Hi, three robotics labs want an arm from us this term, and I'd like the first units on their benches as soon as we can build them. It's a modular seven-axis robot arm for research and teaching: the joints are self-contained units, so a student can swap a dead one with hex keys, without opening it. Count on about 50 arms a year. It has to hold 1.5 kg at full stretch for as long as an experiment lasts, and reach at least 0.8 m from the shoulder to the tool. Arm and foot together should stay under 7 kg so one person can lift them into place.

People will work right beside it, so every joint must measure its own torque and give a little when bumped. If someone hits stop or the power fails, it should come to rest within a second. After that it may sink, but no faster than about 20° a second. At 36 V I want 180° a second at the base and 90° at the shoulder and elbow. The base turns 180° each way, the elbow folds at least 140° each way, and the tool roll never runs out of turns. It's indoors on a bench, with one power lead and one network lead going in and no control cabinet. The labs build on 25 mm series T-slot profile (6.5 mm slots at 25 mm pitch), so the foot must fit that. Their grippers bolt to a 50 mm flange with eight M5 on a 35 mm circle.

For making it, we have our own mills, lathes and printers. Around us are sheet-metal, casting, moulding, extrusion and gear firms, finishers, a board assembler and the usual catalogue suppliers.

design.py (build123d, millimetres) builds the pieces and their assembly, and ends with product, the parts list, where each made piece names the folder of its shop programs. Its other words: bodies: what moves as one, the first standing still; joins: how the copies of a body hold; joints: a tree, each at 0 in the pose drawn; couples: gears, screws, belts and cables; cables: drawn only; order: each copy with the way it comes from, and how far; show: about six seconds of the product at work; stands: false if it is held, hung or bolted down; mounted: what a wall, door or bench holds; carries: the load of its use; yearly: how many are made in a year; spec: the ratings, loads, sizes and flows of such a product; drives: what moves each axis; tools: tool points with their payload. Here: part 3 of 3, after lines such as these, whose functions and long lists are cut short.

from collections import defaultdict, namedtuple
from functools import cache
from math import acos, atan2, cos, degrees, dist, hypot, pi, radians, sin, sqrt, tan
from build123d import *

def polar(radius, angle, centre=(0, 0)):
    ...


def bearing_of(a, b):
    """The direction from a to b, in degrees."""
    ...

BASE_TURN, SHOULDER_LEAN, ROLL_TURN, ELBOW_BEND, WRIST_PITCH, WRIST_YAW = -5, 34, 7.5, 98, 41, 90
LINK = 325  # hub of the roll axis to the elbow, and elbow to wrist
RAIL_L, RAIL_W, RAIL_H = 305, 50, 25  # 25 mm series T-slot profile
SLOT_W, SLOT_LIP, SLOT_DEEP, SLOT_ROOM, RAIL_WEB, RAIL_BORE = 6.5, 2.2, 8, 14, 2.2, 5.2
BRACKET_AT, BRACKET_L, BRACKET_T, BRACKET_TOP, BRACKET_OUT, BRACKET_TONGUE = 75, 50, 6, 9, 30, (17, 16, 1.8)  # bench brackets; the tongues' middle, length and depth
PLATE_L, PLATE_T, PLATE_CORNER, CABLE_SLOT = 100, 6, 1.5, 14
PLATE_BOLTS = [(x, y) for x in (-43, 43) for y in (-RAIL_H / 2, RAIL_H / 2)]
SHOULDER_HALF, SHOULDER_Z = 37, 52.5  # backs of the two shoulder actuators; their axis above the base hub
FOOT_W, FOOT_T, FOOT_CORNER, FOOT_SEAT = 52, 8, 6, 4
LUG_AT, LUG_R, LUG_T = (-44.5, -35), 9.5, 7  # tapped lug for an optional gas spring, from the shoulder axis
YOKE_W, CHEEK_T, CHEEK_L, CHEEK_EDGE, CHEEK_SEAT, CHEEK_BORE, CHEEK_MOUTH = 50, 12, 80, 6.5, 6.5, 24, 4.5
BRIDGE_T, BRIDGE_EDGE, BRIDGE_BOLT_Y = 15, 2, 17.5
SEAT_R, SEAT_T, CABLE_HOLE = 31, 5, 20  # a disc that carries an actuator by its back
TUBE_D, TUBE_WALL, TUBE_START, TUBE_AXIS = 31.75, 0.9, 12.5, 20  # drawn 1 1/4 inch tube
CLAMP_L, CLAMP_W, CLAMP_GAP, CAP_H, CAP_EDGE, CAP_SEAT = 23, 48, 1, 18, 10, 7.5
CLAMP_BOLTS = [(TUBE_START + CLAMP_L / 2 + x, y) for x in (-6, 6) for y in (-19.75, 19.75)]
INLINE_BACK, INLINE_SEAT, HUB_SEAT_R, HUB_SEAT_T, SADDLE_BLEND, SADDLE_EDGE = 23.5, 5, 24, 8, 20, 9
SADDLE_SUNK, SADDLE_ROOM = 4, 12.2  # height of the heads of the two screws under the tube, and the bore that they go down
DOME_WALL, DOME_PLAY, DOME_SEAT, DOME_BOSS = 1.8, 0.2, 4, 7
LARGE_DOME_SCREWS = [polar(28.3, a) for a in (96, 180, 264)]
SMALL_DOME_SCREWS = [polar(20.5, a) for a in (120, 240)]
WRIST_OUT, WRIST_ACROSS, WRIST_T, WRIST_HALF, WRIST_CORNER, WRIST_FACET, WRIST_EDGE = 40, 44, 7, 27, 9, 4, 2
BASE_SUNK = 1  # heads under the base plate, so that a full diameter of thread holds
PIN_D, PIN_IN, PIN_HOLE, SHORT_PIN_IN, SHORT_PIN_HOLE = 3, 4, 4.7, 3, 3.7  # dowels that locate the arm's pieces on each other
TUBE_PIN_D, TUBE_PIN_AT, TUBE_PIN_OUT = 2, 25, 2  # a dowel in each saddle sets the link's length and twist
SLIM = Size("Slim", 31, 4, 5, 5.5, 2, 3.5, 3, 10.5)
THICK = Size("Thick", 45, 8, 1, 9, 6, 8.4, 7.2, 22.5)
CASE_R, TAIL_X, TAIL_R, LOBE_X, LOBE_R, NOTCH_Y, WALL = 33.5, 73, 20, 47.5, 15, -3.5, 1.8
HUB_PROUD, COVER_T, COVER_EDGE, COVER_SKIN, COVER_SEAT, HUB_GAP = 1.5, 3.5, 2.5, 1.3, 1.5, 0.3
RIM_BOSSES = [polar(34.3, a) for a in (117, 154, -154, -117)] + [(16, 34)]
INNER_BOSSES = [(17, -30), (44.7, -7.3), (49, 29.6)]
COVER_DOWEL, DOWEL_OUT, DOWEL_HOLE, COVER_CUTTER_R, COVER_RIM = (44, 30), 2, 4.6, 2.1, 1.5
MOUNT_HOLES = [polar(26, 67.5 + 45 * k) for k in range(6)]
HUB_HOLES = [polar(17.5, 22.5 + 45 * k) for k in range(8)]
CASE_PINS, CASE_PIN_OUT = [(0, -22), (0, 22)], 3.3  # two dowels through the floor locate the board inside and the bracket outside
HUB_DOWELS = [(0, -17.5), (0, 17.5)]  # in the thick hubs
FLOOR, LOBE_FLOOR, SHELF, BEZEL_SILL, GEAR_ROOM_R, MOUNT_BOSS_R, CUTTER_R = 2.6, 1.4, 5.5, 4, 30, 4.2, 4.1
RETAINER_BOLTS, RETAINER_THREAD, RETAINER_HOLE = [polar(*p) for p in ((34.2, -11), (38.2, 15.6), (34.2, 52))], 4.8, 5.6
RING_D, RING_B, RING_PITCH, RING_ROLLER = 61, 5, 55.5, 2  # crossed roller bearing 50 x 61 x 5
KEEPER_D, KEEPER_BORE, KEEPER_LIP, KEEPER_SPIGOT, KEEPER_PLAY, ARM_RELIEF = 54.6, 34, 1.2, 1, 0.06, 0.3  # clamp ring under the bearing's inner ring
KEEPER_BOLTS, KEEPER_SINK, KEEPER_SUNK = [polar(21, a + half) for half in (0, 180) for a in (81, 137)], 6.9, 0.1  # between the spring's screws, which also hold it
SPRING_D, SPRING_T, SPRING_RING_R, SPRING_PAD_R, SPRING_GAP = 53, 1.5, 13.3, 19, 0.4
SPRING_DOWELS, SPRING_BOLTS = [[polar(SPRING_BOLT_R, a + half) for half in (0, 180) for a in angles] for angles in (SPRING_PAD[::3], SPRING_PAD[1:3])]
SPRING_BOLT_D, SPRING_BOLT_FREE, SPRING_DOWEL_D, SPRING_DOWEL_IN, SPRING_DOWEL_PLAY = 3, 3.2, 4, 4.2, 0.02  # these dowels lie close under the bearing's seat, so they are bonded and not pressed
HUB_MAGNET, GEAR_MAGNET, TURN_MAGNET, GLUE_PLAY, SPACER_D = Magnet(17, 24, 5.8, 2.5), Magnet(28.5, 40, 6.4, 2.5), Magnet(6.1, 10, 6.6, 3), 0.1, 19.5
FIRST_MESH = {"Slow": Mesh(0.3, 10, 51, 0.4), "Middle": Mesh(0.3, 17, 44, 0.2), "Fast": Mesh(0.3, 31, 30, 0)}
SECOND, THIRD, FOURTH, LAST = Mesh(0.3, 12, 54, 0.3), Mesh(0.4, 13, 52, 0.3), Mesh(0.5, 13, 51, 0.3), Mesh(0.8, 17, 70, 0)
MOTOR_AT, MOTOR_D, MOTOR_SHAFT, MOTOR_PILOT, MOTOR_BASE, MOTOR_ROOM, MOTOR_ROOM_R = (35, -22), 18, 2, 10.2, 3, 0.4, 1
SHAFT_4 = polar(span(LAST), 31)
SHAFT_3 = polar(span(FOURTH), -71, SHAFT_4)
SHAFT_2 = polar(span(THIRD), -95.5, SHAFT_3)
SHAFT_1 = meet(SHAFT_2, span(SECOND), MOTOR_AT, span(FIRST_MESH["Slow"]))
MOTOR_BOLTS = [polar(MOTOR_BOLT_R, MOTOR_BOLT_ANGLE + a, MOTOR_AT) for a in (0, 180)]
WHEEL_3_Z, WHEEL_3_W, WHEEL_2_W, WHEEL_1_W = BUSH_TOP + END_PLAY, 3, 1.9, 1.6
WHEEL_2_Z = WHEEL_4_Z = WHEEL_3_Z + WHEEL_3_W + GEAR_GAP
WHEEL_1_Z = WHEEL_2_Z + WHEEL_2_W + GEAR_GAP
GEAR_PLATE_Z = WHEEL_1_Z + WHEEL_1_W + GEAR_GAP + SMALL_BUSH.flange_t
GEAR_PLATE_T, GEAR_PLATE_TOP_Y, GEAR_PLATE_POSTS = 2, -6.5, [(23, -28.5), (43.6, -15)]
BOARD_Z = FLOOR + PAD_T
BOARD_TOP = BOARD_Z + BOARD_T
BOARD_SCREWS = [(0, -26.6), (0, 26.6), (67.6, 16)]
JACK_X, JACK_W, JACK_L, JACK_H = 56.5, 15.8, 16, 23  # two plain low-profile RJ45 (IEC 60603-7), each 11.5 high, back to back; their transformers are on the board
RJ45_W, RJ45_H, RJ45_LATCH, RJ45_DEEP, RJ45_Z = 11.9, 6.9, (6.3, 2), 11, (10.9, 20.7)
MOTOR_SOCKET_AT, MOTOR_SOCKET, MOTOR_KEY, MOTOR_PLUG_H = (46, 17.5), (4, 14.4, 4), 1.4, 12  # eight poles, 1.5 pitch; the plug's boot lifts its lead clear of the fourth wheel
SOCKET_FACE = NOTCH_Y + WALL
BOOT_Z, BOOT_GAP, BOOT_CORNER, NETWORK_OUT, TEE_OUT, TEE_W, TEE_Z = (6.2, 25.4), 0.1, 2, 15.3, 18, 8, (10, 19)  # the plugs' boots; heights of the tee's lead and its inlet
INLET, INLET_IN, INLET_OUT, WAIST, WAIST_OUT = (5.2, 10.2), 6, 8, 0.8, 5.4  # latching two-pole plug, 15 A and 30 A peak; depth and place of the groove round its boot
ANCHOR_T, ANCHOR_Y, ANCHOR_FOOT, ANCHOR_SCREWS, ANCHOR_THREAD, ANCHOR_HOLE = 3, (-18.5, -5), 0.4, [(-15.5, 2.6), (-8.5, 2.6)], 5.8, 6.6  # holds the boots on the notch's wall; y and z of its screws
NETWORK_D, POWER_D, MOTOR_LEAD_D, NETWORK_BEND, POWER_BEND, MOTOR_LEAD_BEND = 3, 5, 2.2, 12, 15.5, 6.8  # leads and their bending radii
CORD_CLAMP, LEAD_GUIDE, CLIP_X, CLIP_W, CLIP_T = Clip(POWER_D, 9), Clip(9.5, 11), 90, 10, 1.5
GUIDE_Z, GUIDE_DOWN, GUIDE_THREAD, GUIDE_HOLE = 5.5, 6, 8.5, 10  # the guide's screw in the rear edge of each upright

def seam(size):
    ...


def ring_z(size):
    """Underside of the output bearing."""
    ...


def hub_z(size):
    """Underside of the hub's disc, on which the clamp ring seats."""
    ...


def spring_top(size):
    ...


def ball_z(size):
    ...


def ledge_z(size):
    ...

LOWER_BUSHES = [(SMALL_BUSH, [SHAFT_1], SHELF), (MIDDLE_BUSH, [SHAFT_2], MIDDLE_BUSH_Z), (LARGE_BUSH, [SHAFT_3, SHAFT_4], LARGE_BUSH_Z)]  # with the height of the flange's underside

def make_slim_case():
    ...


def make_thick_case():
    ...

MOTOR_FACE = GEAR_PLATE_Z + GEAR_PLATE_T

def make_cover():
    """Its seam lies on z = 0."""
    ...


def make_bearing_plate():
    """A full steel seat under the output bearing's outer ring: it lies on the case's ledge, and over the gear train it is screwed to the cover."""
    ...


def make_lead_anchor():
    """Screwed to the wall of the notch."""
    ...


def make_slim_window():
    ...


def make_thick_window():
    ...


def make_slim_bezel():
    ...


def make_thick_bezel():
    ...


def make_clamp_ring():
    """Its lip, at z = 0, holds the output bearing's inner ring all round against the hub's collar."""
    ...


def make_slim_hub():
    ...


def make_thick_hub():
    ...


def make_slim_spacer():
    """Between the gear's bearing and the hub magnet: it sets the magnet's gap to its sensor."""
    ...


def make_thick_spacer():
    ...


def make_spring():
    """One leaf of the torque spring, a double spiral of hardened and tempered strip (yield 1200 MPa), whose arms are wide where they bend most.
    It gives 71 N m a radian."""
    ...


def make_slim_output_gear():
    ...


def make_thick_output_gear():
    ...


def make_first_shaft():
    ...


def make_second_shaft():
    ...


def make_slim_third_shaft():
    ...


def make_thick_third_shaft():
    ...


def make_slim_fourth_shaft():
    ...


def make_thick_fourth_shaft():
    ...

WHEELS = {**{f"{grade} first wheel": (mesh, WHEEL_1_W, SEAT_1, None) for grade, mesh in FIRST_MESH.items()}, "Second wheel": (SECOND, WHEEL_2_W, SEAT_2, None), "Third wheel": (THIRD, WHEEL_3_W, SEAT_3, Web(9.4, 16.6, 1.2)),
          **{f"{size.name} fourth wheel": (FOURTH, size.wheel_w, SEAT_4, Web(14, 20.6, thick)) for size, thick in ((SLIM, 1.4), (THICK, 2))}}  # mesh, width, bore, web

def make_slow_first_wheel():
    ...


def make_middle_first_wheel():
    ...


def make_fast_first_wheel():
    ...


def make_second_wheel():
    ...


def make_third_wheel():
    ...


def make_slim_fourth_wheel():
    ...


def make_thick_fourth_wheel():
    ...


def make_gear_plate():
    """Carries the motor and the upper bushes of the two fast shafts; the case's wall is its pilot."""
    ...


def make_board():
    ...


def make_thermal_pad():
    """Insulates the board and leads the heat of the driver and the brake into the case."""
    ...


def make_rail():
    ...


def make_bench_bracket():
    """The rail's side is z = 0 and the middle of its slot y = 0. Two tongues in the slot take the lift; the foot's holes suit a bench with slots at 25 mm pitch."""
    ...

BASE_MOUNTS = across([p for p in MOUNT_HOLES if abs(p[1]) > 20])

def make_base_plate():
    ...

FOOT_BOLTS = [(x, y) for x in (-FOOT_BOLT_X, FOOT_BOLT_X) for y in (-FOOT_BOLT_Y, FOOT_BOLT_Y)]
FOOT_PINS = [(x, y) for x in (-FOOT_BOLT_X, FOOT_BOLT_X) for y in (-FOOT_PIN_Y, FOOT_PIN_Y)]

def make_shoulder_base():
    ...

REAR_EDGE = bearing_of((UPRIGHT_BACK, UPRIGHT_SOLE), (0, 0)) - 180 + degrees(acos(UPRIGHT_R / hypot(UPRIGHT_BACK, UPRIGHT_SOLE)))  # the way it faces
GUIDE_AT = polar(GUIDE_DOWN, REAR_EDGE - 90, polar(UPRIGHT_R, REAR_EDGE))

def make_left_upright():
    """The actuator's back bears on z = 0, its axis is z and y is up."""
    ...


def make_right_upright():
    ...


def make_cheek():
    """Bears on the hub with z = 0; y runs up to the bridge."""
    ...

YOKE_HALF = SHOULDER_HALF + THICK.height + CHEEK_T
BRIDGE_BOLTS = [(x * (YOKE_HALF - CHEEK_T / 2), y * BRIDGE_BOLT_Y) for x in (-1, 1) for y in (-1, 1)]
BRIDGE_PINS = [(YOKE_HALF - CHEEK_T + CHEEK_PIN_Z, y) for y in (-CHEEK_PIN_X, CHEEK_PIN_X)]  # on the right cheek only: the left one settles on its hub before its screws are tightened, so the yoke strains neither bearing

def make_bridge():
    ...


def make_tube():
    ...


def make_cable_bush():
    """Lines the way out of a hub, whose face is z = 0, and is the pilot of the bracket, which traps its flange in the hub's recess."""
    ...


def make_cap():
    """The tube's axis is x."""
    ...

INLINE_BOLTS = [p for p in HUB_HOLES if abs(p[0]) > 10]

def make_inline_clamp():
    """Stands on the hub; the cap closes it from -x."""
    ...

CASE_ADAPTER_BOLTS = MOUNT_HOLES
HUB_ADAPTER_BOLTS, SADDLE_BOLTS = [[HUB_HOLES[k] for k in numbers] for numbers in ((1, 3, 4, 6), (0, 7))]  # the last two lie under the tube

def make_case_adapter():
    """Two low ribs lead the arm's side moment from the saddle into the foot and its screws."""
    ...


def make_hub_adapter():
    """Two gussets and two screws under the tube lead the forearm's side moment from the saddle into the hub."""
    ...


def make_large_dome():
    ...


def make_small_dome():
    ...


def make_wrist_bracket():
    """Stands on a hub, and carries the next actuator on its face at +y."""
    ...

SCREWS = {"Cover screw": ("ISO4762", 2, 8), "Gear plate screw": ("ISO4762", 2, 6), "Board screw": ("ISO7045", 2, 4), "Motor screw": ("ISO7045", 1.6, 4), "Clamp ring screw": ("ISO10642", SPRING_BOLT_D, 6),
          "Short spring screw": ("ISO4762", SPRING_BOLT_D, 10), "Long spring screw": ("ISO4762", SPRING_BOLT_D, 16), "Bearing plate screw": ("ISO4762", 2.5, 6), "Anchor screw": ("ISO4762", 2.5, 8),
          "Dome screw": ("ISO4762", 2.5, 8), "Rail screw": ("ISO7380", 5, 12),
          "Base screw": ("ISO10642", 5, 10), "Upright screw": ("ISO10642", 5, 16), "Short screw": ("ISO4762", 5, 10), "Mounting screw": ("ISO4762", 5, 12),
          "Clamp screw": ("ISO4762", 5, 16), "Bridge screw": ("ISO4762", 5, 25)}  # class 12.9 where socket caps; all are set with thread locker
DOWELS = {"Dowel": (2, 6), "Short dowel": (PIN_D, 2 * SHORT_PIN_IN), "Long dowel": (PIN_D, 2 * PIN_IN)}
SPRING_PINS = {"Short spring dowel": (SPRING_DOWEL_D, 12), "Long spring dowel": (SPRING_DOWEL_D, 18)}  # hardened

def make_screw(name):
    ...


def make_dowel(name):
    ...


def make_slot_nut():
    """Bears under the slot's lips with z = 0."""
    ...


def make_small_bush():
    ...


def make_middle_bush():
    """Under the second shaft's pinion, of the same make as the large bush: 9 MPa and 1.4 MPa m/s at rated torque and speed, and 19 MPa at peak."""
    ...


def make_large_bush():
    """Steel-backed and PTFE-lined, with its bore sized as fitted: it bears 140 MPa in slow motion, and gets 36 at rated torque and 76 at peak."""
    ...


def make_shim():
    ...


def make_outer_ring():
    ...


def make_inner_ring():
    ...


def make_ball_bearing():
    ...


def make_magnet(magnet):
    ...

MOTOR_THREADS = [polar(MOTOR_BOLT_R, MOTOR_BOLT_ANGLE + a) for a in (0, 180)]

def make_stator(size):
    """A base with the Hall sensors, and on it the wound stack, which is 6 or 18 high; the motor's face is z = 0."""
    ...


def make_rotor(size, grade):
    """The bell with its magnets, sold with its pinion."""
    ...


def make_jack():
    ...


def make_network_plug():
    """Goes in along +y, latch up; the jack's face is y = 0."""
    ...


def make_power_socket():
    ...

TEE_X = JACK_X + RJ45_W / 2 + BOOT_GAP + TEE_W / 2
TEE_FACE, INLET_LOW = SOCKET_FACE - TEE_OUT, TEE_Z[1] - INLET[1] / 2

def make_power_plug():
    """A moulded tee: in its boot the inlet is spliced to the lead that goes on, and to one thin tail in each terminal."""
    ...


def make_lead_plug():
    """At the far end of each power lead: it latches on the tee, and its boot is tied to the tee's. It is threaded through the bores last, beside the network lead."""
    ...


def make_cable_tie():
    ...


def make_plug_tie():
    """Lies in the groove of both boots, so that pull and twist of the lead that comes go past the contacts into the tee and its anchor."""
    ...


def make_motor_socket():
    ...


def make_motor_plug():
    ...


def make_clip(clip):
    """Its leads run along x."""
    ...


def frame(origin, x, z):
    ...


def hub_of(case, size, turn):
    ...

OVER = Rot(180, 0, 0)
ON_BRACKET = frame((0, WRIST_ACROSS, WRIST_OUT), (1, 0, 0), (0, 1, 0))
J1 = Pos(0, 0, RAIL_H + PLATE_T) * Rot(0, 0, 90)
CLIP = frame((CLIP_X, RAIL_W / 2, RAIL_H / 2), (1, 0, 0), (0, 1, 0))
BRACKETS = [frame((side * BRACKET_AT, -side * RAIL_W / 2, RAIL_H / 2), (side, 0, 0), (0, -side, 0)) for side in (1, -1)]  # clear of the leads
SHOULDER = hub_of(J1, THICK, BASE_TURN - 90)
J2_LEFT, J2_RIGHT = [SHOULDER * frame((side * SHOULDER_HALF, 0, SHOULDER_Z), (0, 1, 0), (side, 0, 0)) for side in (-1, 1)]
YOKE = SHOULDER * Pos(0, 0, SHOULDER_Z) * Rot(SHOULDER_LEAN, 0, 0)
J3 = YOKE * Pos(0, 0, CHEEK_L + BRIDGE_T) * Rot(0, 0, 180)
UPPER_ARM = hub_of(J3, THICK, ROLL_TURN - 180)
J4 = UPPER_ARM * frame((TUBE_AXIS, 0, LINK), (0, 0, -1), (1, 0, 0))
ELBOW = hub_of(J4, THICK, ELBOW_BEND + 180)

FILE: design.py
J5 = ELBOW * frame((LINK, 0, 0), (-1, 0, 0), (0, 0, -1))
WRIST = hub_of(J5, SLIM, WRIST_PITCH)
J6 = WRIST * ON_BRACKET
HAND = hub_of(J6, SLIM, WRIST_YAW)
J7 = HAND * ON_BRACKET
LEFT_GUIDE, RIGHT_GUIDE = [SHOULDER * Pos(side * (SHOULDER_HALF - GUIDE_Z), 0, SHOULDER_Z) * frame((0, *GUIDE_AT), (0, *polar(1, REAR_EDGE - side * 90)), (0, *polar(1, REAR_EDGE))) for side in (-1, 1)]
YOKE_GUIDE = YOKE * frame((-YOKE_HALF, 0, CHEEK_L + BRIDGE_T / 2), (0, 0, 1), (-1, 0, 0))

places, bodies, joins, joints, couples, drives, cables = defaultdict(list), defaultdict(list), [], [], [], [], []
X, Y, Z = Vector(1, 0, 0), Vector(0, 1, 0), Vector(0, 0, 1)


def point(place, *xyz):
    return [round(v, 3) for v in (place * Pos(*xyz)).position]


def heading(place, way):
    return [round(v, 6) for v in (place * Pos(way)).position - place.position]


def put(piece, body, *where):
    """Enters copies of a piece, and gives their names."""
    first = len(places[piece])
    places[piece] += where
    names = [f"{piece}-{first + k + 1}" for k in range(len(where))]
    bodies[body] += names
    return names


def step(copies, place=None, way=Z, travel=50):
    return {"put": copies, "from": heading(place, way), "travel": travel} if place else {"put": copies}


def group(name, steps, place, way=Z, travel=50):
    return [{"group": name, "steps": steps}, step(["@" + name], place, way, travel)]


def screwed(piece, body, place, spots, z, travel=30):
    """Screws whose heads bear at height z of that place, as a step."""
    return step(put(piece, body, *[place * Pos(x, y, z) for x, y in spots]), place, Z, travel)

def join(copies, other, how):
    joins.extend([copy, other[0], how] for copy in copies)


def dowelled(piece, body, place, spots, out, into):
    """Dowels that are pressed into a copy and stand so far out of the face z = 0 of that place, as a step."""
    pins = put(piece, body, *[place * Pos(x, y, out) * OVER for x, y in spots])
    join(pins, into, "press")
    return step(pins, place, Z, 10)


def in_mesh(wheel_at, wheel_turn, pinion_at, mesh):
    """How far the pinion is turned, so that its teeth stand in the wheel's gaps."""
    way = bearing_of(wheel_at, pinion_at)
    return way + 180 - (0.5 - (way - wheel_turn) * mesh.wheel / 360) * 360 / mesh.pinion


# The motors have outer rotors, of about 12.2 and 5 mN m for the root of a watt: 17.3 and 7.6 mN m at rated torque lose 2.0 and 2.3 W, which the gear plate leads into the case's wall.
MOTORS = {THICK: (655, 2.5, 29), SLIM: (710, 1.6, 11)}  # rpm a volt, peak amperes and grams
RATINGS = {(THICK, "Slow"): (18, 38, 90), (THICK, "Middle"): (8, 19, 180), (SLIM, "Middle"): (4, 7, 190), (SLIM, "Fast"): (1.3, 2.5, 540)}  # N m rated and peak, which the controller caps at 30, and degrees a second at 36 V; greased, the train passes 70 % or more
motors, sockets, anchors = {}, {}, {}


def actuator(name, at, size, grade, turn, fixed, moving, joint, sense=1):
    """Enters one actuator with its gear train, and gives the steps that build it."""
    kind, hub_at = size.name, at * Rot(0, 0, turn)
    case = put(f"{kind} case", fixed, at)
    bushes = [copy for piece, (_, shafts, z) in zip(("Small bush", "Middle bush", "Large bush"), LOWER_BUSHES) for copy in put(piece, fixed, *[at * Pos(*p, z) for p in shafts])]
    bushes += put("Dowel", fixed, at * Pos(*COVER_DOWEL, seam(size) + DOWEL_OUT - 6))
    join(bushes, case, "press")
    board = put("Board", fixed, at * Pos(0, 0, BOARD_Z))
    sockets[name] = put("Network jack", fixed, at) + put("Power socket", fixed, at) + put("Motor socket", fixed, at * Pos(*MOTOR_SOCKET_AT, BOARD_TOP))
    join(sockets[name], board, "solder")
    steps = [step(case), step(bushes, at), dowelled("Long dowel", fixed, at * OVER, CASE_PINS, CASE_PIN_OUT, case), step(put("Thermal pad", fixed, at * Pos(0, 0, FLOOR)), at), *group(f"{name} board", [step(board), *[step([socket], at) for socket in sockets[name]]], at),
             screwed("Board screw", fixed, at, BOARD_SCREWS, BOARD_TOP, 50)]

    gear = put(f"{kind} output gear", moving, hub_at)
    train = [(4, SHAFT_4, LAST, f"{kind} fourth shaft", f"{kind} fourth wheel", Pos(0, 0, WHEEL_4_Z), -Z), (3, SHAFT_3, FOURTH, f"{kind} third shaft", "Third wheel", Pos(0, 0, WHEEL_3_Z), -Z),
             (2, SHAFT_2, THIRD, "Second shaft", "Second wheel", Pos(0, 0, WHEEL_2_Z + WHEEL_2_W) * OVER, Z), (1, SHAFT_1, SECOND, "First shaft", f"{grade} first wheel", Pos(0, 0, WHEEL_1_Z + WHEEL_1_W) * OVER, Z)]
    wheel, wheel_at, wheel_turn, leader, compounds = gear, (0, 0), turn, joint, {}

    def follows(body, spot, mesh, pinion):
        joints.append({"name": body, "type": "hinge", "on": fixed, "moves": body, "at": point(at, *spot, WHEEL_2_Z), "axis": heading(at, sense * Z)})
        couples.append({"follows": body, "drive": leader, "ratio": -mesh.wheel / mesh.pinion, "between": pinion + wheel})

    for number, spot, mesh, shaft_piece, wheel_piece, seat, side in train:
        body = f"{name} shaft {number}"
        shaft = put(shaft_piece, body, at * Pos(*spot) * Rot(0, 0, in_mesh(wheel_at, wheel_turn, spot, mesh)))
        follows(body, spot, mesh, shaft)
        wheel, wheel_at, wheel_turn, leader = put(wheel_piece, body, at * Pos(*spot) * seat), spot, 0, body
        join(wheel, shaft, "press")
        magnet = put("Turn magnet", body, at * Pos(*spot, TURN_MAGNET.z)) if number == 4 else []
        join(magnet, shaft, "glue")
        compounds[number] = group(body, [step(shaft), *[step([copy], at, side, 20) for copy in wheel + magnet]], at)
    steps += [s for number in (3, 2, 1) for s in compounds[number]]

    plate, face = put("Gear plate", fixed, at * Pos(0, 0, GEAR_PLATE_Z)), at * Pos(*MOTOR_AT, MOTOR_FACE)
    plate_bushes = put("Small bush", fixed, *[at * Pos(*p, GEAR_PLATE_Z) * OVER for p in (SHAFT_1, SHAFT_2)])
    join(plate_bushes, plate, "press")
    rotor = put(f"{kind} {grade.lower()} rotor", f"{name} rotor", face * Rot(0, 0, in_mesh(wheel_at, 0, MOTOR_AT, FIRST_MESH[grade])))
    follows(f"{name} rotor", MOTOR_AT, FIRST_MESH[grade], rotor)
    motors[name] = put(f"{kind} {grade.lower()} stator", fixed, face) + rotor
    steps += group(f"{name} motor", [step(plate), step(plate_bushes, at, -Z, 10), step(motors[name], at, Z, 15), screwed("Motor screw", fixed, at * OVER, [(x, -y) for x, y in MOTOR_BOLTS], -GEAR_PLATE_Z)], at)
    motor_plug = put("Motor plug", fixed, at * Pos(*MOTOR_SOCKET_AT, BOARD_TOP + 1))
    join(motor_plug, sockets[name][2:], "press")  # a friction lock, pulled by hand
    steps += [screwed("Gear plate screw", fixed, at, GEAR_PLATE_POSTS, MOTOR_FACE, 40), step(motor_plug, at), *compounds[4]]  # all teeth and journals are then greased: NLGI 2, synthetic, with EP additives

    hub, ball = put(f"{kind} hub", moving, hub_at), put("Gear bearing", moving, hub_at * Pos(0, 0, ball_z(size)))
    outer, inner = put("Output bearing outer ring", fixed, at * Pos(0, 0, ring_z(size))), put("Output bearing inner ring", moving, hub_at * Pos(0, 0, ring_z(size)))
    springs = put("Spring", moving, *[hub_at * Pos(0, 0, spring_top(size) - (k + 1) * SPRING_T) for k in range(size.springs)])
    length = "Long" if size is THICK else "Short"
    dowels = put(f"{length} spring dowel", moving, *[hub_at * Pos(*p, hub_z(size) + SPRING_DOWEL_IN) * OVER for p in SPRING_DOWELS])
    hub_magnet, gear_magnet, spacer = put("Hub magnet", moving, hub_at * Pos(0, 0, HUB_MAGNET.z)), put("Gear magnet", moving, hub_at * Pos(0, 0, GEAR_MAGNET.z)), put(f"{kind} spacer", moving, hub_at)
    join(inner + ball, hub, "press"), join(ball + springs, gear, "press"), join(hub_magnet + dowels, hub, "glue"), join(gear_magnet, gear, "glue")
    cover, cover_bushes = put("Cover", fixed, at * Pos(0, 0, seam(size))), put("Large bush", fixed, *[at * Pos(*p, ring_z(size)) * OVER for p in (SHAFT_3, SHAFT_4)])
    join(cover_bushes, cover, "press")
    inserts = put(f"{kind} window", fixed, at) + put(f"{kind} bezel", fixed, at)
    join(inserts, case, "glue")
    output = [step(hub), step(dowels, at, -Z), step(outer + inner, at, -Z), step(put("Clamp ring", moving, hub_at * Pos(0, 0, ring_z(size))), at, -Z),
              screwed("Clamp ring screw", moving, hub_at * OVER, behind(KEEPER_BOLTS), KEEPER_LIP - KEEPER_SUNK - ring_z(size), 15), step(put("Shim", fixed, at * Pos(0, 0, ring_z(size) + RING_B)), at, Z, 10),
              step(cover, at, Z, 20), step(cover_bushes, at, -Z, 10), step(put("Bearing plate", fixed, at * Pos(0, 0, ledge_z(size))), at, -Z),
              screwed("Bearing plate screw", fixed, at * OVER, behind(RETAINER_BOLTS), -ledge_z(size), 15),
              *group(f"{name} gear", [step(gear), *[step([spring], at, Z, 15) for spring in springs[::-1]], step(ball, at, -Z, 30)], at, -Z),
              screwed(f"{length} spring screw", moving, hub_at * OVER, behind(SPRING_BOLTS), size.springs * SPRING_T - spring_top(size), 40),
              step(spacer + gear_magnet, at, -Z, 25), step(hub_magnet, at, -Z, 15)]
    anchors[name] = put("Lead anchor", fixed, at)
    wall = at * frame((LOBE_X, 0, 0), (0, 1, 0), (1, 0, 0))
    steps += [step(inserts[:1], at), step(inserts[1:], at), *group(f"{name} output", output, at), screwed("Cover screw", fixed, at, RIM_BOSSES + INNER_BOSSES, seam(size) + COVER_SEAT, 15),
              step(anchors[name], wall, Z, 30), screwed("Anchor screw", fixed, wall, ANCHOR_SCREWS, ANCHOR_T)]
    return steps + [dowelled("Long dowel", moving, hub_of(at, size, turn), HUB_DOWELS, PIN_IN, hub)] if size is THICK else steps


def axis(name, at, size, grade, on, moves, span, *units):
    """A controlled axis through the hub of the actuator at that place, and the motors that turn it."""
    joints.insert(len(drives), {"name": name, "type": "hinge", "on": on, "moves": moves, "at": point(at, 0, 0, ring_z(size) + RING_B / 2), "axis": heading(at, Z), **({"range": span} if span else {})})
    rated, peak, speed = RATINGS[size, grade]
    drives.append({"joint": name, "by": motors[units[0]], "rated": rated * len(units), "peak": peak * len(units), "speed": speed, "brake": False})


def about(now, reach):
    return [-reach - now, reach - now]


def behind(spots):
    return [(x, -y) for x, y in spots]


def clamped(body, saddle, tube, at):
    """A cap and its four screws, which at 2 N m hold 60 N m without crushing the tube; at has the tube's axis as x and the cap toward +z."""
    cap = put("Clamp cap", body, at)
    join(cap + saddle, tube, "clamp")
    return [step(cap, at, Z, 30), screwed("Clamp screw", body, at, CLAMP_BOLTS, CAP_SEAT)]


def keyed(body, saddle, at):
    """The dowel in a saddle's floor; at is as for the cap."""
    return dowelled("Dowel", body, at * Pos(0, 0, -TUBE_D / 2), [(TUBE_PIN_AT, 0)], TUBE_PIN_OUT, saddle)


def lined(body, hub):
    return step(put("Cable bush", body, hub), hub, Z, 15)


def domed(piece, body, at, spots, foot):
    return [step(put(piece, body, at), at, Z, 45), screwed("Dome screw", body, at, spots, foot + DOME_SEAT, 35)]


def clipped(piece, body, at):
    return [step(put(piece, body, at), at, Z, 20), screwed("Short screw", body, at, [(0, 0)], 2 * CLIP_T, 15)]


bodies["base"] = []
TO_AXIS, ALONG_X = Pos(0, 0, TUBE_AXIS), Pos(TUBE_START, 0, 0) * Rot(0, 90, 0)
WORLD = Location()
order = [step(put("Rail", "base", Pos(0, 0, RAIL_H / 2)))]
nuts = put("Slot nut", "base", *[Pos(*p, RAIL_H - SLOT_LIP) for p in PLATE_BOLTS])
order += [step(nuts[:2], WORLD, -X, 130), step(nuts[2:], WORLD, X, 130)]
order += group("base unit", [*actuator("J1", J1, THICK, "Middle", BASE_TURN, "base", "shoulder", "base yaw"), step(put("Base plate", "base", Pos(0, 0, RAIL_H)), WORLD, -Z, 20),
                             screwed("Base screw", "base", Pos(0, 0, RAIL_H) * OVER, behind(BASE_MOUNTS), -BASE_SUNK)], WORLD)
order += [screwed("Rail screw", "base", WORLD, PLATE_BOLTS, RAIL_H + PLATE_T), step(put("Slot nut", "base", CLIP * Pos(0, 0, -SLOT_LIP)), WORLD, X, 80), *clipped("Cord clamp", "base", CLIP)]
for side, at in zip((1, -1), BRACKETS):
    order += [step(put("Slot nut", "base", at * Pos(0, 0, -SLOT_LIP)), WORLD, side * X, 100), step(put("Bench bracket", "base", at), at, Z, 30), screwed("Rail screw", "base", at, [(0, 0)], BRACKET_T)]

shoulder = [step(put("Shoulder base", "shoulder", SHOULDER))]
for side, at, sense in (("Left", J2_LEFT, -1), ("Right", J2_RIGHT, 1)):
    back = SHOULDER * frame((sense * SHOULDER_HALF, 0, SHOULDER_Z), (0, -sense, 0), (-sense, 0, 0))
    upright, sole = put(f"{side} upright", "shoulder", back), SHOULDER * Pos(0, 0, FOOT_T) * OVER
    shoulder += group(f"{side} shoulder", [*actuator(f"J2 {side.lower()}", at, THICK, "Slow", sense * SHOULDER_LEAN, "shoulder", "yoke", "shoulder pitch", sense), step(upright, back, Z, 30),
                                           screwed("Mounting screw", "shoulder", at * OVER, MOUNT_HOLES, LUG_T),
                                           dowelled("Short dowel", "shoulder", sole, [p for p in FOOT_PINS if sense * p[0] > 0], SHORT_PIN_IN, upright)], SHOULDER, Z, 90)
order += [lined("shoulder", SHOULDER)]
order += group("shoulder", shoulder + [screwed("Upright screw", "shoulder", SHOULDER * OVER, FOOT_BOLTS, -0.1)], SHOULDER)
order += [screwed("Short screw", "shoulder", SHOULDER, HUB_HOLES, FOOT_SEAT, 100), *clipped("Lead guide", "shoulder", LEFT_GUIDE), *clipped("Lead guide", "shoulder", RIGHT_GUIDE)]

order += [lined("yoke", hub_of(J2_LEFT, THICK, 0))]
for sense in (-1, 1):
    cheek = YOKE * frame((sense * (YOKE_HALF - CHEEK_T), 0, 0), (0, sense, 0), (sense, 0, 0))
    last_cheek = put("Cheek", "yoke", cheek)
    order += [step(last_cheek, cheek, Z, 30), screwed("Mounting screw", "yoke", cheek, HUB_HOLES, CHEEK_SEAT)]
order += [dowelled("Short dowel", "yoke", YOKE * Pos(0, 0, CHEEK_L), BRIDGE_PINS, SHORT_PIN_IN, last_cheek)]
order += group("roll unit", [*actuator("J3", J3, THICK, "Slow", ROLL_TURN, "yoke", "upper arm", "arm roll"), step(put("Bridge", "yoke", YOKE * Pos(0, 0, CHEEK_L)), YOKE, -Z, 30),
                             screwed("Short screw", "yoke", J3 * OVER, MOUNT_HOLES, SEAT_T)], YOKE)
order += [screwed("Bridge screw", "yoke", YOKE, BRIDGE_BOLTS, CHEEK_L + BRIDGE_T, 50), *clipped("Lead guide", "yoke", YOKE_GUIDE)]

inline_axis = UPPER_ARM * frame((0, 0, 0), (0, 0, 1), (-1, 0, 0))
inline, upper_tube = put("In-line clamp", "upper arm", UPPER_ARM), put("Tube", "upper arm", UPPER_ARM * Pos(0, 0, TUBE_START))
order += [lined("upper arm", UPPER_ARM), step(inline, UPPER_ARM), screwed("Short screw", "upper arm", UPPER_ARM, INLINE_BOLTS, INLINE_SEAT, 50), keyed("upper arm", inline, inline_axis),
          step(upper_tube, inline_axis), *clamped("upper arm", inline, upper_tube, inline_axis)]
elbow_back, wrist_back = J4 * OVER, J5 * OVER
elbow_saddle, hub_saddle, wrist_saddle = put("Case adapter", "upper arm", elbow_back), put("Hub adapter", "forearm", ELBOW), put("Case adapter", "forearm", wrist_back)
order += group("elbow unit", [*actuator("J4", J4, THICK, "Slow", ELBOW_BEND, "upper arm", "forearm", "elbow"), step(elbow_saddle, elbow_back),
                              screwed("Short screw", "upper arm", elbow_back, CASE_ADAPTER_BOLTS, SEAT_T), lined("forearm", ELBOW), step(hub_saddle, ELBOW), screwed("Short screw", "forearm", ELBOW, HUB_ADAPTER_BOLTS, SEAT_T),
                              screwed("Base screw", "forearm", ELBOW, SADDLE_BOLTS, SADDLE_SUNK), keyed("upper arm", elbow_saddle, elbow_back * TO_AXIS), keyed("forearm", hub_saddle, ELBOW * TO_AXIS)], J4)
fore_tube = put("Tube", "forearm", ELBOW * TO_AXIS * ALONG_X)
order += [*clamped("upper arm", elbow_saddle, upper_tube, elbow_back * TO_AXIS), step(fore_tube, ELBOW), *clamped("forearm", hub_saddle, fore_tube, ELBOW * TO_AXIS)]
order += group("wrist unit", [*actuator("J5", J5, SLIM, "Middle", WRIST_PITCH, "forearm", "wrist", "wrist pitch"), step(wrist_saddle, wrist_back),
                              screwed("Short screw", "forearm", wrist_back, CASE_ADAPTER_BOLTS, SEAT_T), keyed("forearm", wrist_saddle, wrist_back * TO_AXIS)], J5)
order += clamped("forearm", wrist_saddle, fore_tube, wrist_back * TO_AXIS)

for name, bracket, grade, turn, fixed, moving, joint in (("J6", WRIST, "Middle", WRIST_YAW, "wrist", "hand", "wrist yaw"), ("J7", HAND, "Fast", 0, "hand", "flange", "tool roll")):
    at = bracket * ON_BRACKET
    order += [lined(fixed, bracket)]
    order += group(f"{name} unit", [*actuator(name, at, SLIM, grade, turn, fixed, moving, joint), step(put("Wrist bracket", fixed, bracket), at, -Z, 30),
                                    screwed("Mounting screw", fixed, at * OVER, MOUNT_HOLES, WRIST_T)], bracket)
    order += [screwed("Mounting screw", fixed, bracket, HUB_HOLES, WRIST_T)]

UNITS = {"J1": (J1, "base"), "J2 right": (J2_RIGHT, "shoulder"), "J2 left": (J2_LEFT, "shoulder"), "J3": (J3, "yoke"), "J4": (J4, "upper arm"), "J5": (J5, "forearm"), "J6": (J6, "wrist"), "J7": (J7, "hand")}
for name, (at, body) in UNITS.items():
    ports = [Pos(JACK_X, SOCKET_FACE, RJ45_Z[1]), Pos(JACK_X, SOCKET_FACE, RJ45_Z[0]) * Rot(0, 180, 0)][: 1 if name == "J7" else 2]
    network, power = put("Network plug", body, *[at * port for port in ports]), put("Power plug", body, at)
    inlet, tie, plug_tie = put("Lead plug", body, at), put("Cable tie", body, at), put("Plug tie", body, at)
    join(network, sockets[name][:1], "snap"), join(power, sockets[name][1:], "snap"), join(inlet, power, "snap"), join(tie, anchors[name], "tie"), join(plug_tie, inlet, "tie")
    order += [step(network, at, -Y, 14), step(power, at, -Y, 14), {"put": tie, "in_place": "tied"}, step(inlet, at, -Y, 15), {"put": plug_tie, "in_place": "tied"}]
order += [*domed("Large dome", "upper arm", elbow_back, LARGE_DOME_SCREWS, SEAT_T), *domed("Small dome", "forearm", ELBOW, SMALL_DOME_SCREWS, HUB_SEAT_T), *domed("Large dome", "forearm", wrist_back, LARGE_DOME_SCREWS, SEAT_T)]

axis("base yaw", J1, THICK, "Middle", "base", "shoulder", about(BASE_TURN, 180), "J1")
axis("shoulder pitch", J2_RIGHT, THICK, "Slow", "shoulder", "yoke", about(SHOULDER_LEAN, 90), "J2 right", "J2 left")
axis("arm roll", J3, THICK, "Slow", "yoke", "upper arm", about(ROLL_TURN, 180), "J3")  # the payload held out sideways asks 12 N m
axis("elbow", J4, THICK, "Slow", "upper arm", "forearm", about(ELBOW_BEND, 160), "J4")
axis("wrist pitch", J5, SLIM, "Middle", "forearm", "wrist", about(WRIST_PITCH - 90, 135), "J5")
axis("wrist yaw", J6, SLIM, "Middle", "wrist", "hand", about(WRIST_YAW - 90, 135), "J6")
axis("tool roll", J7, SLIM, "Fast", "hand", "flange", None, "J7")

# Supply: one rail, 36 V DC (24 to 48), 8 A continuous and 20 A peak, from a bench supply with its own fuse, brake chopper and latching stop button, which cuts the rail.
# Power: eight separate leads, each a twisted pair of 1.5 mm2 ETFE torsion cores of 2.2 mm in a braided sleeve, in the order J1, J2 right, J2 left, J3 to J7. Each is moulded into the tee of one actuator
# and latches into the inlet (15 A, 30 A peak) of the next; a 4.2-pitch terminal carries one 0.5 mm2 tail and only its own actuator's 3 A. The last tee has no lead.
# Network: slim torsion-rated Cat 6 leads in the same order, through the transformers and the switch on each board; the computer plugs into J1.
# All leads are tied at both ends and slide in their guides; those that cross a joint are long enough to twist by less than 360 degrees a metre.
# The two leads from J1 to J2 are laid in the base plate's slot before the plate is screwed to the rail.
# On each board: a 4 A fuse; 3.3 V, 0.4 A from a step-down converter; a DRV8313 bridge (2.5 A peak) for the motor and three inputs for its Hall sensors, by one eight-core lead with a keyed plug;
# two angle sensors under the 32-pole rings of hub and gear, a third beside the fourth shaft, which with the gear's ring gives the position over 8.5 turns at power-up; the inertial sensor and the status lamp.
# Stop: unless the running controller holds it off, a transistor draws 1 A at most from the windings. From full speed with the payload it stops the base in 0.8 s and the shoulder in 0.9 s at most,
# with at most 28 and 37 N m on a spring, short of its stop; a loaded shoulder then sinks at about 15 degrees a second. There are no friction brakes and no fans.


def lead(d, bend, finish, *legs):
    """A cable through corners, rounded to its bending radius; each leg is a body, a place and corners in that place."""
    corners = [(body, Vector(point(place, *corner))) for body, place, *leg in legs for corner in leg]
    ways = [(b - a).normalized() for (_, a), (_, b) in zip(corners, corners[1:])]
    through = [(*corners[0], ways[0])]
    for (body, corner), before, after in zip(corners[1:], ways, ways[1:]):
        back = bend * tan(radians(before.get_angle(after)) / 2)
        through += [(body, corner - before * back, before), (body, corner + after * back, after)] if back > 0.5 else [(body, corner, after)]
    through.append((*corners[-1], ways[-1]))
    cables.append({"d": d, "finish": finish, "through": [[body, [round(v, 2) for v in at], [round(v, 4) for v in way]] for body, at, way in through]})


def harness(d, bend, x, out, ports, lane, entry):
    """One chain of leads. They leave an actuator's plugs at x and out, the one that comes and the one that goes on at the heights in ports.
    The two chains run side by side, each so far from their middle as lane says; entry is the place of the first lead beside the rail."""
    far, near = ports
    comes, goes, turn, wide = (x, out, far), (x, out, near), out - bend - 0.3, -42 - lane
    guide, floor = LEAD_GUIDE.bore / 2 + CLIP_T + lane, POWER_D / 2 + 0.2 - PLATE_T

    def into_dome(body, at):  # out of the tube and the dome's window, along the clamp, and round the case's edge to the plug
        return (body, at, (70, lane, -TUBE_AXIS), (40, lane, -15), (7 - lane, lane, -15), (7 - lane, wide, -15), (x, wide, far), comes)

    def out_of_dome(body, at):  # back beside it, and down the bore
        return (body, at, goes, (x, wide, near), (10 - lane, wide, -21.5), (1.5 - lane, 0, -21.5), (1.5 - lane, 0, 4))

    def into_wrist(body, bracket):  # straight on out of the bore, where it twists, and in a bow over the tall gusset
        top = 110 + 1.5 * lane
        return (body, bracket, (-lane, 0, 4), (-lane, 0, top), (x, WRIST_ACROSS + far, top), (x, WRIST_ACROSS + far, WRIST_OUT - out))

    def guided(body, at, *along):
        return (body, at, *[(u, LEAD_GUIDE.reach, guide) for u in along])

    def run(*legs):
        lead(d, bend, "black rubber", *legs)

    loop, mast = -45.5 + lane, 109 + 1.8 * lane  # the base's lead lies in a loop behind the rail, and rises straight between the shoulder units
    run(("base", CLIP, *[(along, *entry) for along in (50, 0, -22)]), ("base", J1, (x, -52 - lane, far), comes))
    run(("base", J1, goes, (x, loop, near), (102 - lane, loop, floor), (102 - lane, -lane, floor), (-3, -lane, floor), (-3, -lane, 14)),
        ("shoulder", SHOULDER, (lane, -2, 2), (lane, -2 - lane / 2, mast), (20.5, 45 + 1.5 * lane, mast)), guided("shoulder", RIGHT_GUIDE, -8, 6), ("shoulder", J2_RIGHT, (32 + lane, wide, -16.5), (x, wide, far), comes))
    run(("shoulder", J2_RIGHT, goes, (x, turn, near), (33 + lane, turn, -57.5)), guided("shoulder", LEFT_GUIDE, -3, 6), ("shoulder", J2_LEFT, (43 + 1.5 * lane, wide, -16.5), (x, wide, far), comes))
    run(("shoulder", J2_LEFT, goes, (x, turn, near), (51 + lane, turn, -28), (51 + lane, lane, -28), (0, lane, -28), (0, lane, 4)),
        ("yoke", YOKE, (CHEEK_T - YOKE_HALF, 0, -lane), (-YOKE_HALF - guide, 0, -lane)), guided("yoke", YOKE_GUIDE, -15, 28 - 2 * lane),
        ("yoke", J3, (YOKE_HALF + guide, -45, far + 3 - 1.5 * lane), (x, -45, far), comes))
    run(("yoke", J3, goes, (x, wide, near), (-lane, wide, -15), (-lane, 0, -15), (-lane, 0, 4)), ("upper arm", UPPER_ARM, (lane, 0, 4), (1.2 * lane, 1.2 * lane, LINK / 2)), into_dome("upper arm", J4))
    run(out_of_dome("upper arm", J4), ("forearm", ELBOW, (0, -lane, 2), (0, -lane, TUBE_AXIS), (100, -1.2 * lane, TUBE_AXIS), (180, 0, TUBE_AXIS + 3 * lane)), into_dome("forearm", J5))
    run(out_of_dome("forearm", J5), into_wrist("wrist", WRIST))
    run(("wrist", J6, goes, (x, turn, near), (x, turn, -24), (0, -lane, -24), (0, -lane, 4)), into_wrist("hand", HAND))


harness(NETWORK_D, NETWORK_BEND, JACK_X, SOCKET_FACE - NETWORK_OUT, RJ45_Z[::-1], -2.7, (-CLIP_W / 2 - NETWORK_D, NETWORK_D))
harness(POWER_D, POWER_BEND, TEE_X, TEE_FACE - INLET_OUT, TEE_Z[::-1], 1.9, (CORD_CLAMP.reach, POWER_D / 2 + CLIP_T))
MOTOR_PLUG_TOP = BOARD_TOP + 1 + MOTOR_PLUG_H
for at, body in UNITS.values():
    above = MOTOR_PLUG_TOP + MOTOR_LEAD_BEND + 0.1
    lead(MOTOR_LEAD_D, MOTOR_LEAD_BEND, "grey rubber",
         (body, at, (*polar(MOTOR_D / 2, 75, MOTOR_AT), MOTOR_FACE + MOTOR_BASE / 2), (40.6, -4.5, 18.2), (46, 4, above), (*MOTOR_SOCKET_AT, above), (*MOTOR_SOCKET_AT, MOTOR_PLUG_TOP)))


if __name__ == "__main__":
    assembly = Compound(children=[
        *[at * make_rail() for at in places["Rail"]],  # Rail
        *[at * make_base_plate() for at in places["Base plate"]],  # Base plate
        *[at * make_bench_bracket() for at in places["Bench bracket"]],  # Bench bracket
        *[at * make_shoulder_base() for at in places["Shoulder base"]],  # Shoulder base
        *[at * make_left_upright() for at in places["Left upright"]],  # Left upright
        *[at * make_right_upright() for at in places["Right upright"]],  # Right upright
        *[at * make_cheek() for at in places["Cheek"]],  # Cheek
        *[at * make_bridge() for at in places["Bridge"]],  # Bridge
        *[at * make_inline_clamp() for at in places["In-line clamp"]],  # In-line clamp
        *[at * make_tube() for at in places["Tube"]],  # Tube
        *[at * make_cap() for at in places["Clamp cap"]],  # Clamp cap
        *[at * make_case_adapter() for at in places["Case adapter"]],  # Case adapter
        *[at * make_hub_adapter() for at in places["Hub adapter"]],  # Hub adapter
        *[at * make_large_dome() for at in places["Large dome"]],  # Large dome
        *[at * make_small_dome() for at in places["Small dome"]],  # Small dome
        *[at * make_wrist_bracket() for at in places["Wrist bracket"]],  # Wrist bracket
        *[at * make_thick_case() for at in places["Thick case"]],  # Thick case
        *[at * make_slim_case() for at in places["Slim case"]],  # Slim case
        *[at * make_cover() for at in places["Cover"]],  # Cover
        *[at * make_thick_window() for at in places["Thick window"]],  # Thick window
        *[at * make_slim_window() for at in places["Slim window"]],  # Slim window
        *[at * make_thick_bezel() for at in places["Thick bezel"]],  # Thick bezel
        *[at * make_slim_bezel() for at in places["Slim bezel"]],  # Slim bezel
        *[at * make_thick_hub() for at in places["Thick hub"]],  # Thick hub
        *[at * make_slim_hub() for at in places["Slim hub"]],  # Slim hub
        *[at * make_clamp_ring() for at in places["Clamp ring"]],  # Clamp ring
        *[at * make_spring() for at in places["Spring"]],  # Spring
        *[at * make_thick_output_gear() for at in places["Thick output gear"]],  # Thick output gear
        *[at * make_slim_output_gear() for at in places["Slim output gear"]],  # Slim output gear
        *[at * make_thick_fourth_shaft() for at in places["Thick fourth shaft"]],  # Thick fourth shaft
        *[at * make_slim_fourth_shaft() for at in places["Slim fourth shaft"]],  # Slim fourth shaft
        *[at * make_thick_third_shaft() for at in places["Thick third shaft"]],  # Thick third shaft
        *[at * make_slim_third_shaft() for at in places["Slim third shaft"]],  # Slim third shaft
        *[at * make_second_shaft() for at in places["Second shaft"]],  # Second shaft
        *[at * make_first_shaft() for at in places["First shaft"]],  # First shaft
        *[at * make_thick_fourth_wheel() for at in places["Thick fourth wheel"]],  # Thick fourth wheel
        *[at * make_slim_fourth_wheel() for at in places["Slim fourth wheel"]],  # Slim fourth wheel
        *[at * make_third_wheel() for at in places["Third wheel"]],  # Third wheel
        *[at * make_second_wheel() for at in places["Second wheel"]],  # Second wheel
        *[at * make_slow_first_wheel() for at in places["Slow first wheel"]],  # Slow first wheel
        *[at * make_middle_first_wheel() for at in places["Middle first wheel"]],  # Middle first wheel
        *[at * make_fast_first_wheel() for at in places["Fast first wheel"]],  # Fast first wheel

        *[at * make_gear_plate() for at in places["Gear plate"]],  # Gear plate
        *[at * make_bearing_plate() for at in places["Bearing plate"]],  # Bearing plate
        *[at * make_thick_spacer() for at in places["Thick spacer"]],  # Thick spacer
        *[at * make_slim_spacer() for at in places["Slim spacer"]],  # Slim spacer
        *[at * make_lead_anchor() for at in places["Lead anchor"]],  # Lead anchor
        *[at * make_board() for at in places["Board"]],  # Board
        *[at * make_thermal_pad() for at in places["Thermal pad"]],  # Thermal pad
        *[at * make_large_bush() for at in places["Large bush"]],  # Large bush
        *[at * make_middle_bush() for at in places["Middle bush"]],  # Middle bush
        *[at * make_cable_bush() for at in places["Cable bush"]],  # Cable bush
        *[at * make_dowel("Dowel") for at in places["Dowel"]],  # Dowel
        *[at * make_dowel("Short dowel") for at in places["Short dowel"]],  # Short dowel
        *[at * make_dowel("Long dowel") for at in places["Long dowel"]],  # Long dowel
        *[at * make_dowel("Short spring dowel") for at in places["Short spring dowel"]],  # Short spring dowel
        *[at * make_dowel("Long spring dowel") for at in places["Long spring dowel"]],  # Long spring dowel
        *[at * make_slot_nut() for at in places["Slot nut"]],  # Slot nut
        *[at * make_power_socket() for at in places["Power socket"]],  # Power socket
        *[at * make_motor_socket() for at in places["Motor socket"]],  # Motor socket
        *[at * make_network_plug() for at in places["Network plug"]],  # Network plug
        *[at * make_power_plug() for at in places["Power plug"]],  # Power plug
        *[at * make_lead_plug() for at in places["Lead plug"]],  # Lead plug
        *[at * make_motor_plug() for at in places["Motor plug"]],  # Motor plug
        *[at * make_cable_tie() for at in places["Cable tie"]],  # Cable tie
        *[at * make_plug_tie() for at in places["Plug tie"]],  # Plug tie
        *[at * make_clip(CORD_CLAMP) for at in places["Cord clamp"]],  # Cord clamp
        *[at * make_clip(LEAD_GUIDE) for at in places["Lead guide"]],  # Lead guide
        *[at * make_jack() for at in places["Network jack"]],  # Network jack
        *[at * make_outer_ring() for at in places["Output bearing outer ring"]],  # Output bearing outer ring
        *[at * make_inner_ring() for at in places["Output bearing inner ring"]],  # Output bearing inner ring
        *[at * make_ball_bearing() for at in places["Gear bearing"]],  # Gear bearing
        *[at * make_small_bush() for at in places["Small bush"]],  # Small bush
        *[at * make_magnet(HUB_MAGNET) for at in places["Hub magnet"]],  # Hub magnet
        *[at * make_magnet(GEAR_MAGNET) for at in places["Gear magnet"]],  # Gear magnet
        *[at * make_magnet(TURN_MAGNET) for at in places["Turn magnet"]],  # Turn magnet
        *[at * make_shim() for at in places["Shim"]],  # Shim
        *[at * make_stator(THICK) for at in places["Thick slow stator"]],  # Thick slow stator
        *[at * make_rotor(THICK, "Slow") for at in places["Thick slow rotor"]],  # Thick slow rotor
        *[at * make_stator(THICK) for at in places["Thick middle stator"]],  # Thick middle stator
        *[at * make_rotor(THICK, "Middle") for at in places["Thick middle rotor"]],  # Thick middle rotor
        *[at * make_stator(SLIM) for at in places["Slim middle stator"]],  # Slim middle stator
        *[at * make_rotor(SLIM, "Middle") for at in places["Slim middle rotor"]],  # Slim middle rotor
        *[at * make_stator(SLIM) for at in places["Slim fast stator"]],  # Slim fast stator
        *[at * make_rotor(SLIM, "Fast") for at in places["Slim fast rotor"]],  # Slim fast rotor
        *[at * make_screw("Cover screw") for at in places["Cover screw"]],  # Cover screw
        *[at * make_screw("Gear plate screw") for at in places["Gear plate screw"]],  # Gear plate screw
        *[at * make_screw("Board screw") for at in places["Board screw"]],  # Board screw
        *[at * make_screw("Motor screw") for at in places["Motor screw"]],  # Motor screw
        *[at * make_screw("Clamp ring screw") for at in places["Clamp ring screw"]],  # Clamp ring screw
        *[at * make_screw("Short spring screw") for at in places["Short spring screw"]],  # Short spring screw
        *[at * make_screw("Long spring screw") for at in places["Long spring screw"]],  # Long spring screw
        *[at * make_screw("Bearing plate screw") for at in places["Bearing plate screw"]],  # Bearing plate screw
        *[at * make_screw("Anchor screw") for at in places["Anchor screw"]],  # Anchor screw
        *[at * make_screw("Dome screw") for at in places["Dome screw"]],  # Dome screw
        *[at * make_screw("Rail screw") for at in places["Rail screw"]],  # Rail screw
        *[at * make_screw("Base screw") for at in places["Base screw"]],  # Base screw
        *[at * make_screw("Upright screw") for at in places["Upright screw"]],  # Upright screw
        *[at * make_screw("Short screw") for at in places["Short screw"]],  # Short screw
        *[at * make_screw("Mounting screw") for at in places["Mounting screw"]],  # Mounting screw
        *[at * make_screw("Clamp screw") for at in places["Clamp screw"]],  # Clamp screw
        *[at * make_screw("Bridge screw") for at in places["Bridge screw"]],  # Bridge screw
    ])

RED, BLACK, STEEL = "#d23a3a anodised aluminium", "#3c3c3e anodised aluminium", "ground steel"
ALUMINIUM, GEAR_STEEL = "aluminium 6061-T6", "case-hardening steel 16MnCr5"
MADE = {"Rail": ("aluminium 6063-T6", "#cfd0d2 anodised aluminium"), "Gear plate": (ALUMINIUM, "aluminium"), "Board": ("FR4", "green plastic"),
        **dict.fromkeys(("Spring", "Bearing plate"), ("spring steel", "blackened steel")),  # bought as hardened and tempered strip, 44 HRC
        **dict.fromkeys(("Cable bush", "Slim spacer", "Thick spacer"), ("acetal (POM)", "black plastic")),
        "Thermal pad": ("silicone", "grey rubber"),  # the pad has a core of glass cloth, so the board's screws clamp through it
        **dict.fromkeys(("Base plate", "Bench bracket", "Shoulder base", "Left upright", "Right upright", "Cheek", "Bridge", "In-line clamp", "Tube", "Clamp cap", "Case adapter", "Hub adapter"), (ALUMINIUM, BLACK)),
        "Wrist bracket": (ALUMINIUM, "#242426 anodised aluminium"),
        **dict.fromkeys(("Large dome", "Small dome", "Lead anchor"), ("PA12", "#262628 plastic")),
        **dict.fromkeys(("Slim case", "Thick case", "Cover"), (ALUMINIUM, RED)),
        **dict.fromkeys(("Slim hub", "Thick hub"), ("aluminium 7075-T6", RED)), "Clamp ring": ("aluminium 7075-T6", "aluminium"),
        **dict.fromkeys(("Slim window", "Thick window"), ("resin", "white plastic")),
        **dict.fromkeys(("Slim bezel", "Thick bezel"), ("PA12", "#d23a3a plastic")),
        **dict.fromkeys(("Slim output gear", "Thick output gear", "First shaft", "Second shaft", "Slim third shaft", "Thick third shaft", "Slim fourth shaft", "Thick fourth shaft", *WHEELS), (GEAR_STEEL, STEEL))}


def motor_pieces(size, grade):
    name = f"outer-rotor brushless motor {MOTOR_D} x {size.motor_l}, 36 V, {MOTORS[size][0]} rpm/V, {MOTORS[size][1]} A peak, Hall sensors, {FIRST_MESH[grade].pinion}-tooth pinion"
    threads = [{"male": False, "d": 1.6, "pitch": 0.35, "from": [*p, 0], "to": [*p, MOTOR_BASE]} for p in MOTOR_THREADS]
    return {f"{size.name} {grade.lower()} stator": {"bought": name, "material": "steel and copper", "finish": "black steel", "grams": round(0.6 * MOTORS[size][2]), "threads": threads},
            f"{size.name} {grade.lower()} rotor": {"bought": name, "material": "hardened steel", "finish": STEEL, "grams": round(0.4 * MOTORS[size][2])}}


OUTPUT_BEARING = {"bought": "crossed roller bearing 50 x 61 x 5, static 4 kN", "material": "bearing steel", "finish": STEEL, "grams": 15}
product = {
    "name": "Seven-axis modular actuator arm",
    "yearly": 50,
    "pieces": {
        **{name: {"folder": name.lower().replace(" ", "_").replace("-", ""), "material": material, "finish": finish} for name, (material, finish) in MADE.items()},
        **{name: {"bought": f"{kind} M{d}x{length}", "finish": "blackened steel"} for name, (kind, d, length) in SCREWS.items()},
        **{name: piece for size, grade in RATINGS for name, piece in motor_pieces(size, grade).items()},
        "Output bearing outer ring": OUTPUT_BEARING,
        "Output bearing inner ring": OUTPUT_BEARING,
        "Gear bearing": {"bought": "BEARING 6803", "grams": 8},
        **{name: {"bought": f"ISO2338 {d}x{length}"} for name, (d, length) in DOWELS.items()},
        **{name: {"bought": f"hardened dowel pin {d} m6 x {length}, steel, ISO 8734", "material": "hardened steel", "finish": STEEL, "grams": round(0.1 * length, 1)} for name, (d, length) in SPRING_PINS.items()},
        "Large bush": {"bought": "flanged composite bush 4 x 5.5 x 4, flange 9 x 0.75, steel-backed PTFE", "material": "steel, lined with bronze and PTFE", "finish": "bronze", "grams": 0.6},
        "Middle bush": {"bought": "flanged composite bush 3 x 4.5 x 4, flange 7 x 0.75, steel-backed PTFE", "material": "steel, lined with bronze and PTFE", "finish": "bronze", "grams": 0.4},
        "Shim": {"bought": "shim ring 57 x 61 x 0.2, from a set of 0.15 to 0.3", "material": "spring steel", "finish": STEEL, "grams": 0.6},
        "Small bush": {"bought": "flanged sintered bush 2 x 4 x 2.5, flange 5 x 0.5", "material": "sintered bronze, oil-soaked", "finish": "bronze", "grams": 0.2},
        # a 32-pole field dies out within a few millimetres: each sensor gets 27 to 50 mT from its own ring, and 0.25 at most from the other
        "Hub magnet": {"bought": "encoder ring magnet 24 x 17 x 2.5, 32 poles on its face", "material": "bonded neodymium", "finish": "black plastic", "grams": 3},
        "Gear magnet": {"bought": "encoder ring magnet 40 x 34 x 2.5, 32 poles on its face, on an aluminium hub of bore 28.5", "material": "bonded neodymium", "finish": "black plastic", "grams": 7},
        "Turn magnet": {"bought": "ring magnet 10 x 6 x 3, magnetised across", "material": "neodymium N35", "finish": "nickel", "grams": 1.1},
        "Slot nut": {"bought": "T-slot nut M5 for a 6.5 slot, slide-in", "material": "mild steel", "finish": "blackened steel", "grams": 3,
                     "threads": [{"male": False, "d": 5, "pitch": 0.8, "from": [0, 0, 1.5], "to": [0, 0, -3.6]}]},
        "Cord clamp": {"bought": "P-clip for a 5 mm cord, M5", "material": "PA66", "finish": "black plastic", "grams": 0.5},
        "Lead guide": {"bought": "P-clip of 9.5 mm bore, M5", "material": "PA66", "finish": "black plastic", "grams": 1},
        "Network jack": {"bought": "low-profile stacked RJ45 jack 2 x 1, plain, without magnetics, 8P8C, through-hole with pegs", "material": "PBT", "finish": "#8c1c1c plastic", "grams": 9},
        "Power socket": {"bought": "two-pole latching power socket, 4.2 pitch, 13 A, raised, through-hole with peg", "material": "PA66", "finish": "#8c1c1c plastic", "grams": 2},
        "Motor socket": {"bought": "eight-pole keyed board socket, 1.5 pitch, 3 A", "material": "PA66", "finish": "white plastic", "grams": 0.4},
        "Network plug": {"bought": "RJ45 plug of a slim patch cable, with a rounded boot that passes a 14 mm bore", "material": "PC", "finish": "black plastic", "grams": 2},
        "Power plug": {"bought": "moulded tee of a power lead: two-pole latching plug, 4.2 pitch, 13 A, and latching inlet, 15 A, 30 A peak", "material": "PA66", "finish": "black plastic", "grams": 4},
        "Lead plug": {"bought": "latching two-pole plug of a power lead, with its moulded boot, 15 A, 30 A peak", "material": "PA66", "finish": "black plastic", "grams": 1.5},
        **dict.fromkeys(("Cable tie", "Plug tie"), {"bought": "cable tie 2.5 x 100", "material": "PA66", "finish": "black plastic", "grams": 0.2}),
        "Motor plug": {"bought": "eight-pole keyed friction-lock plug with its boot, 1.5 pitch, 3 A", "material": "PA66", "finish": "white plastic", "grams": 0.6},
    },
    "bodies": dict(bodies),
    "joins": joins,
    "joints": joints,
    "couples": couples,
    "drives": drives,
    "tools": [{"on": "Slim hub-3", "at": point(J7, 0, 0, SLIM.height), "payload_kg": 1.5}],
    "carries": [{"on": ["Slim hub-3"], "newtons": 15}],
    "cables": cables,
    "order": order,
    "show": [{"move": {"base yaw": 35, "shoulder pitch": 12, "elbow": -12, "wrist pitch": -40}, "seconds": 1.2},
             {"move": {"base yaw": 20, "shoulder pitch": -25, "elbow": -35, "wrist pitch": 30, "wrist yaw": 40}, "seconds": 1.3},
             {"move": {"base yaw": -70, "shoulder pitch": 5, "arm roll": 35, "elbow": -10, "wrist yaw": -40, "tool roll": 180}, "seconds": 1.6},
             {"move": {"tool roll": 360}, "seconds": 0.7},
             {"move": {"base yaw": 0, "shoulder pitch": 0, "arm roll": 0, "elbow": 0, "wrist pitch": 0, "wrist yaw": 0}, "seconds": 1.4}],
    "stands": False,
    "mounted": ["Rail-1"],
    "spec": {"grams": 5590, "volts": 36},
}
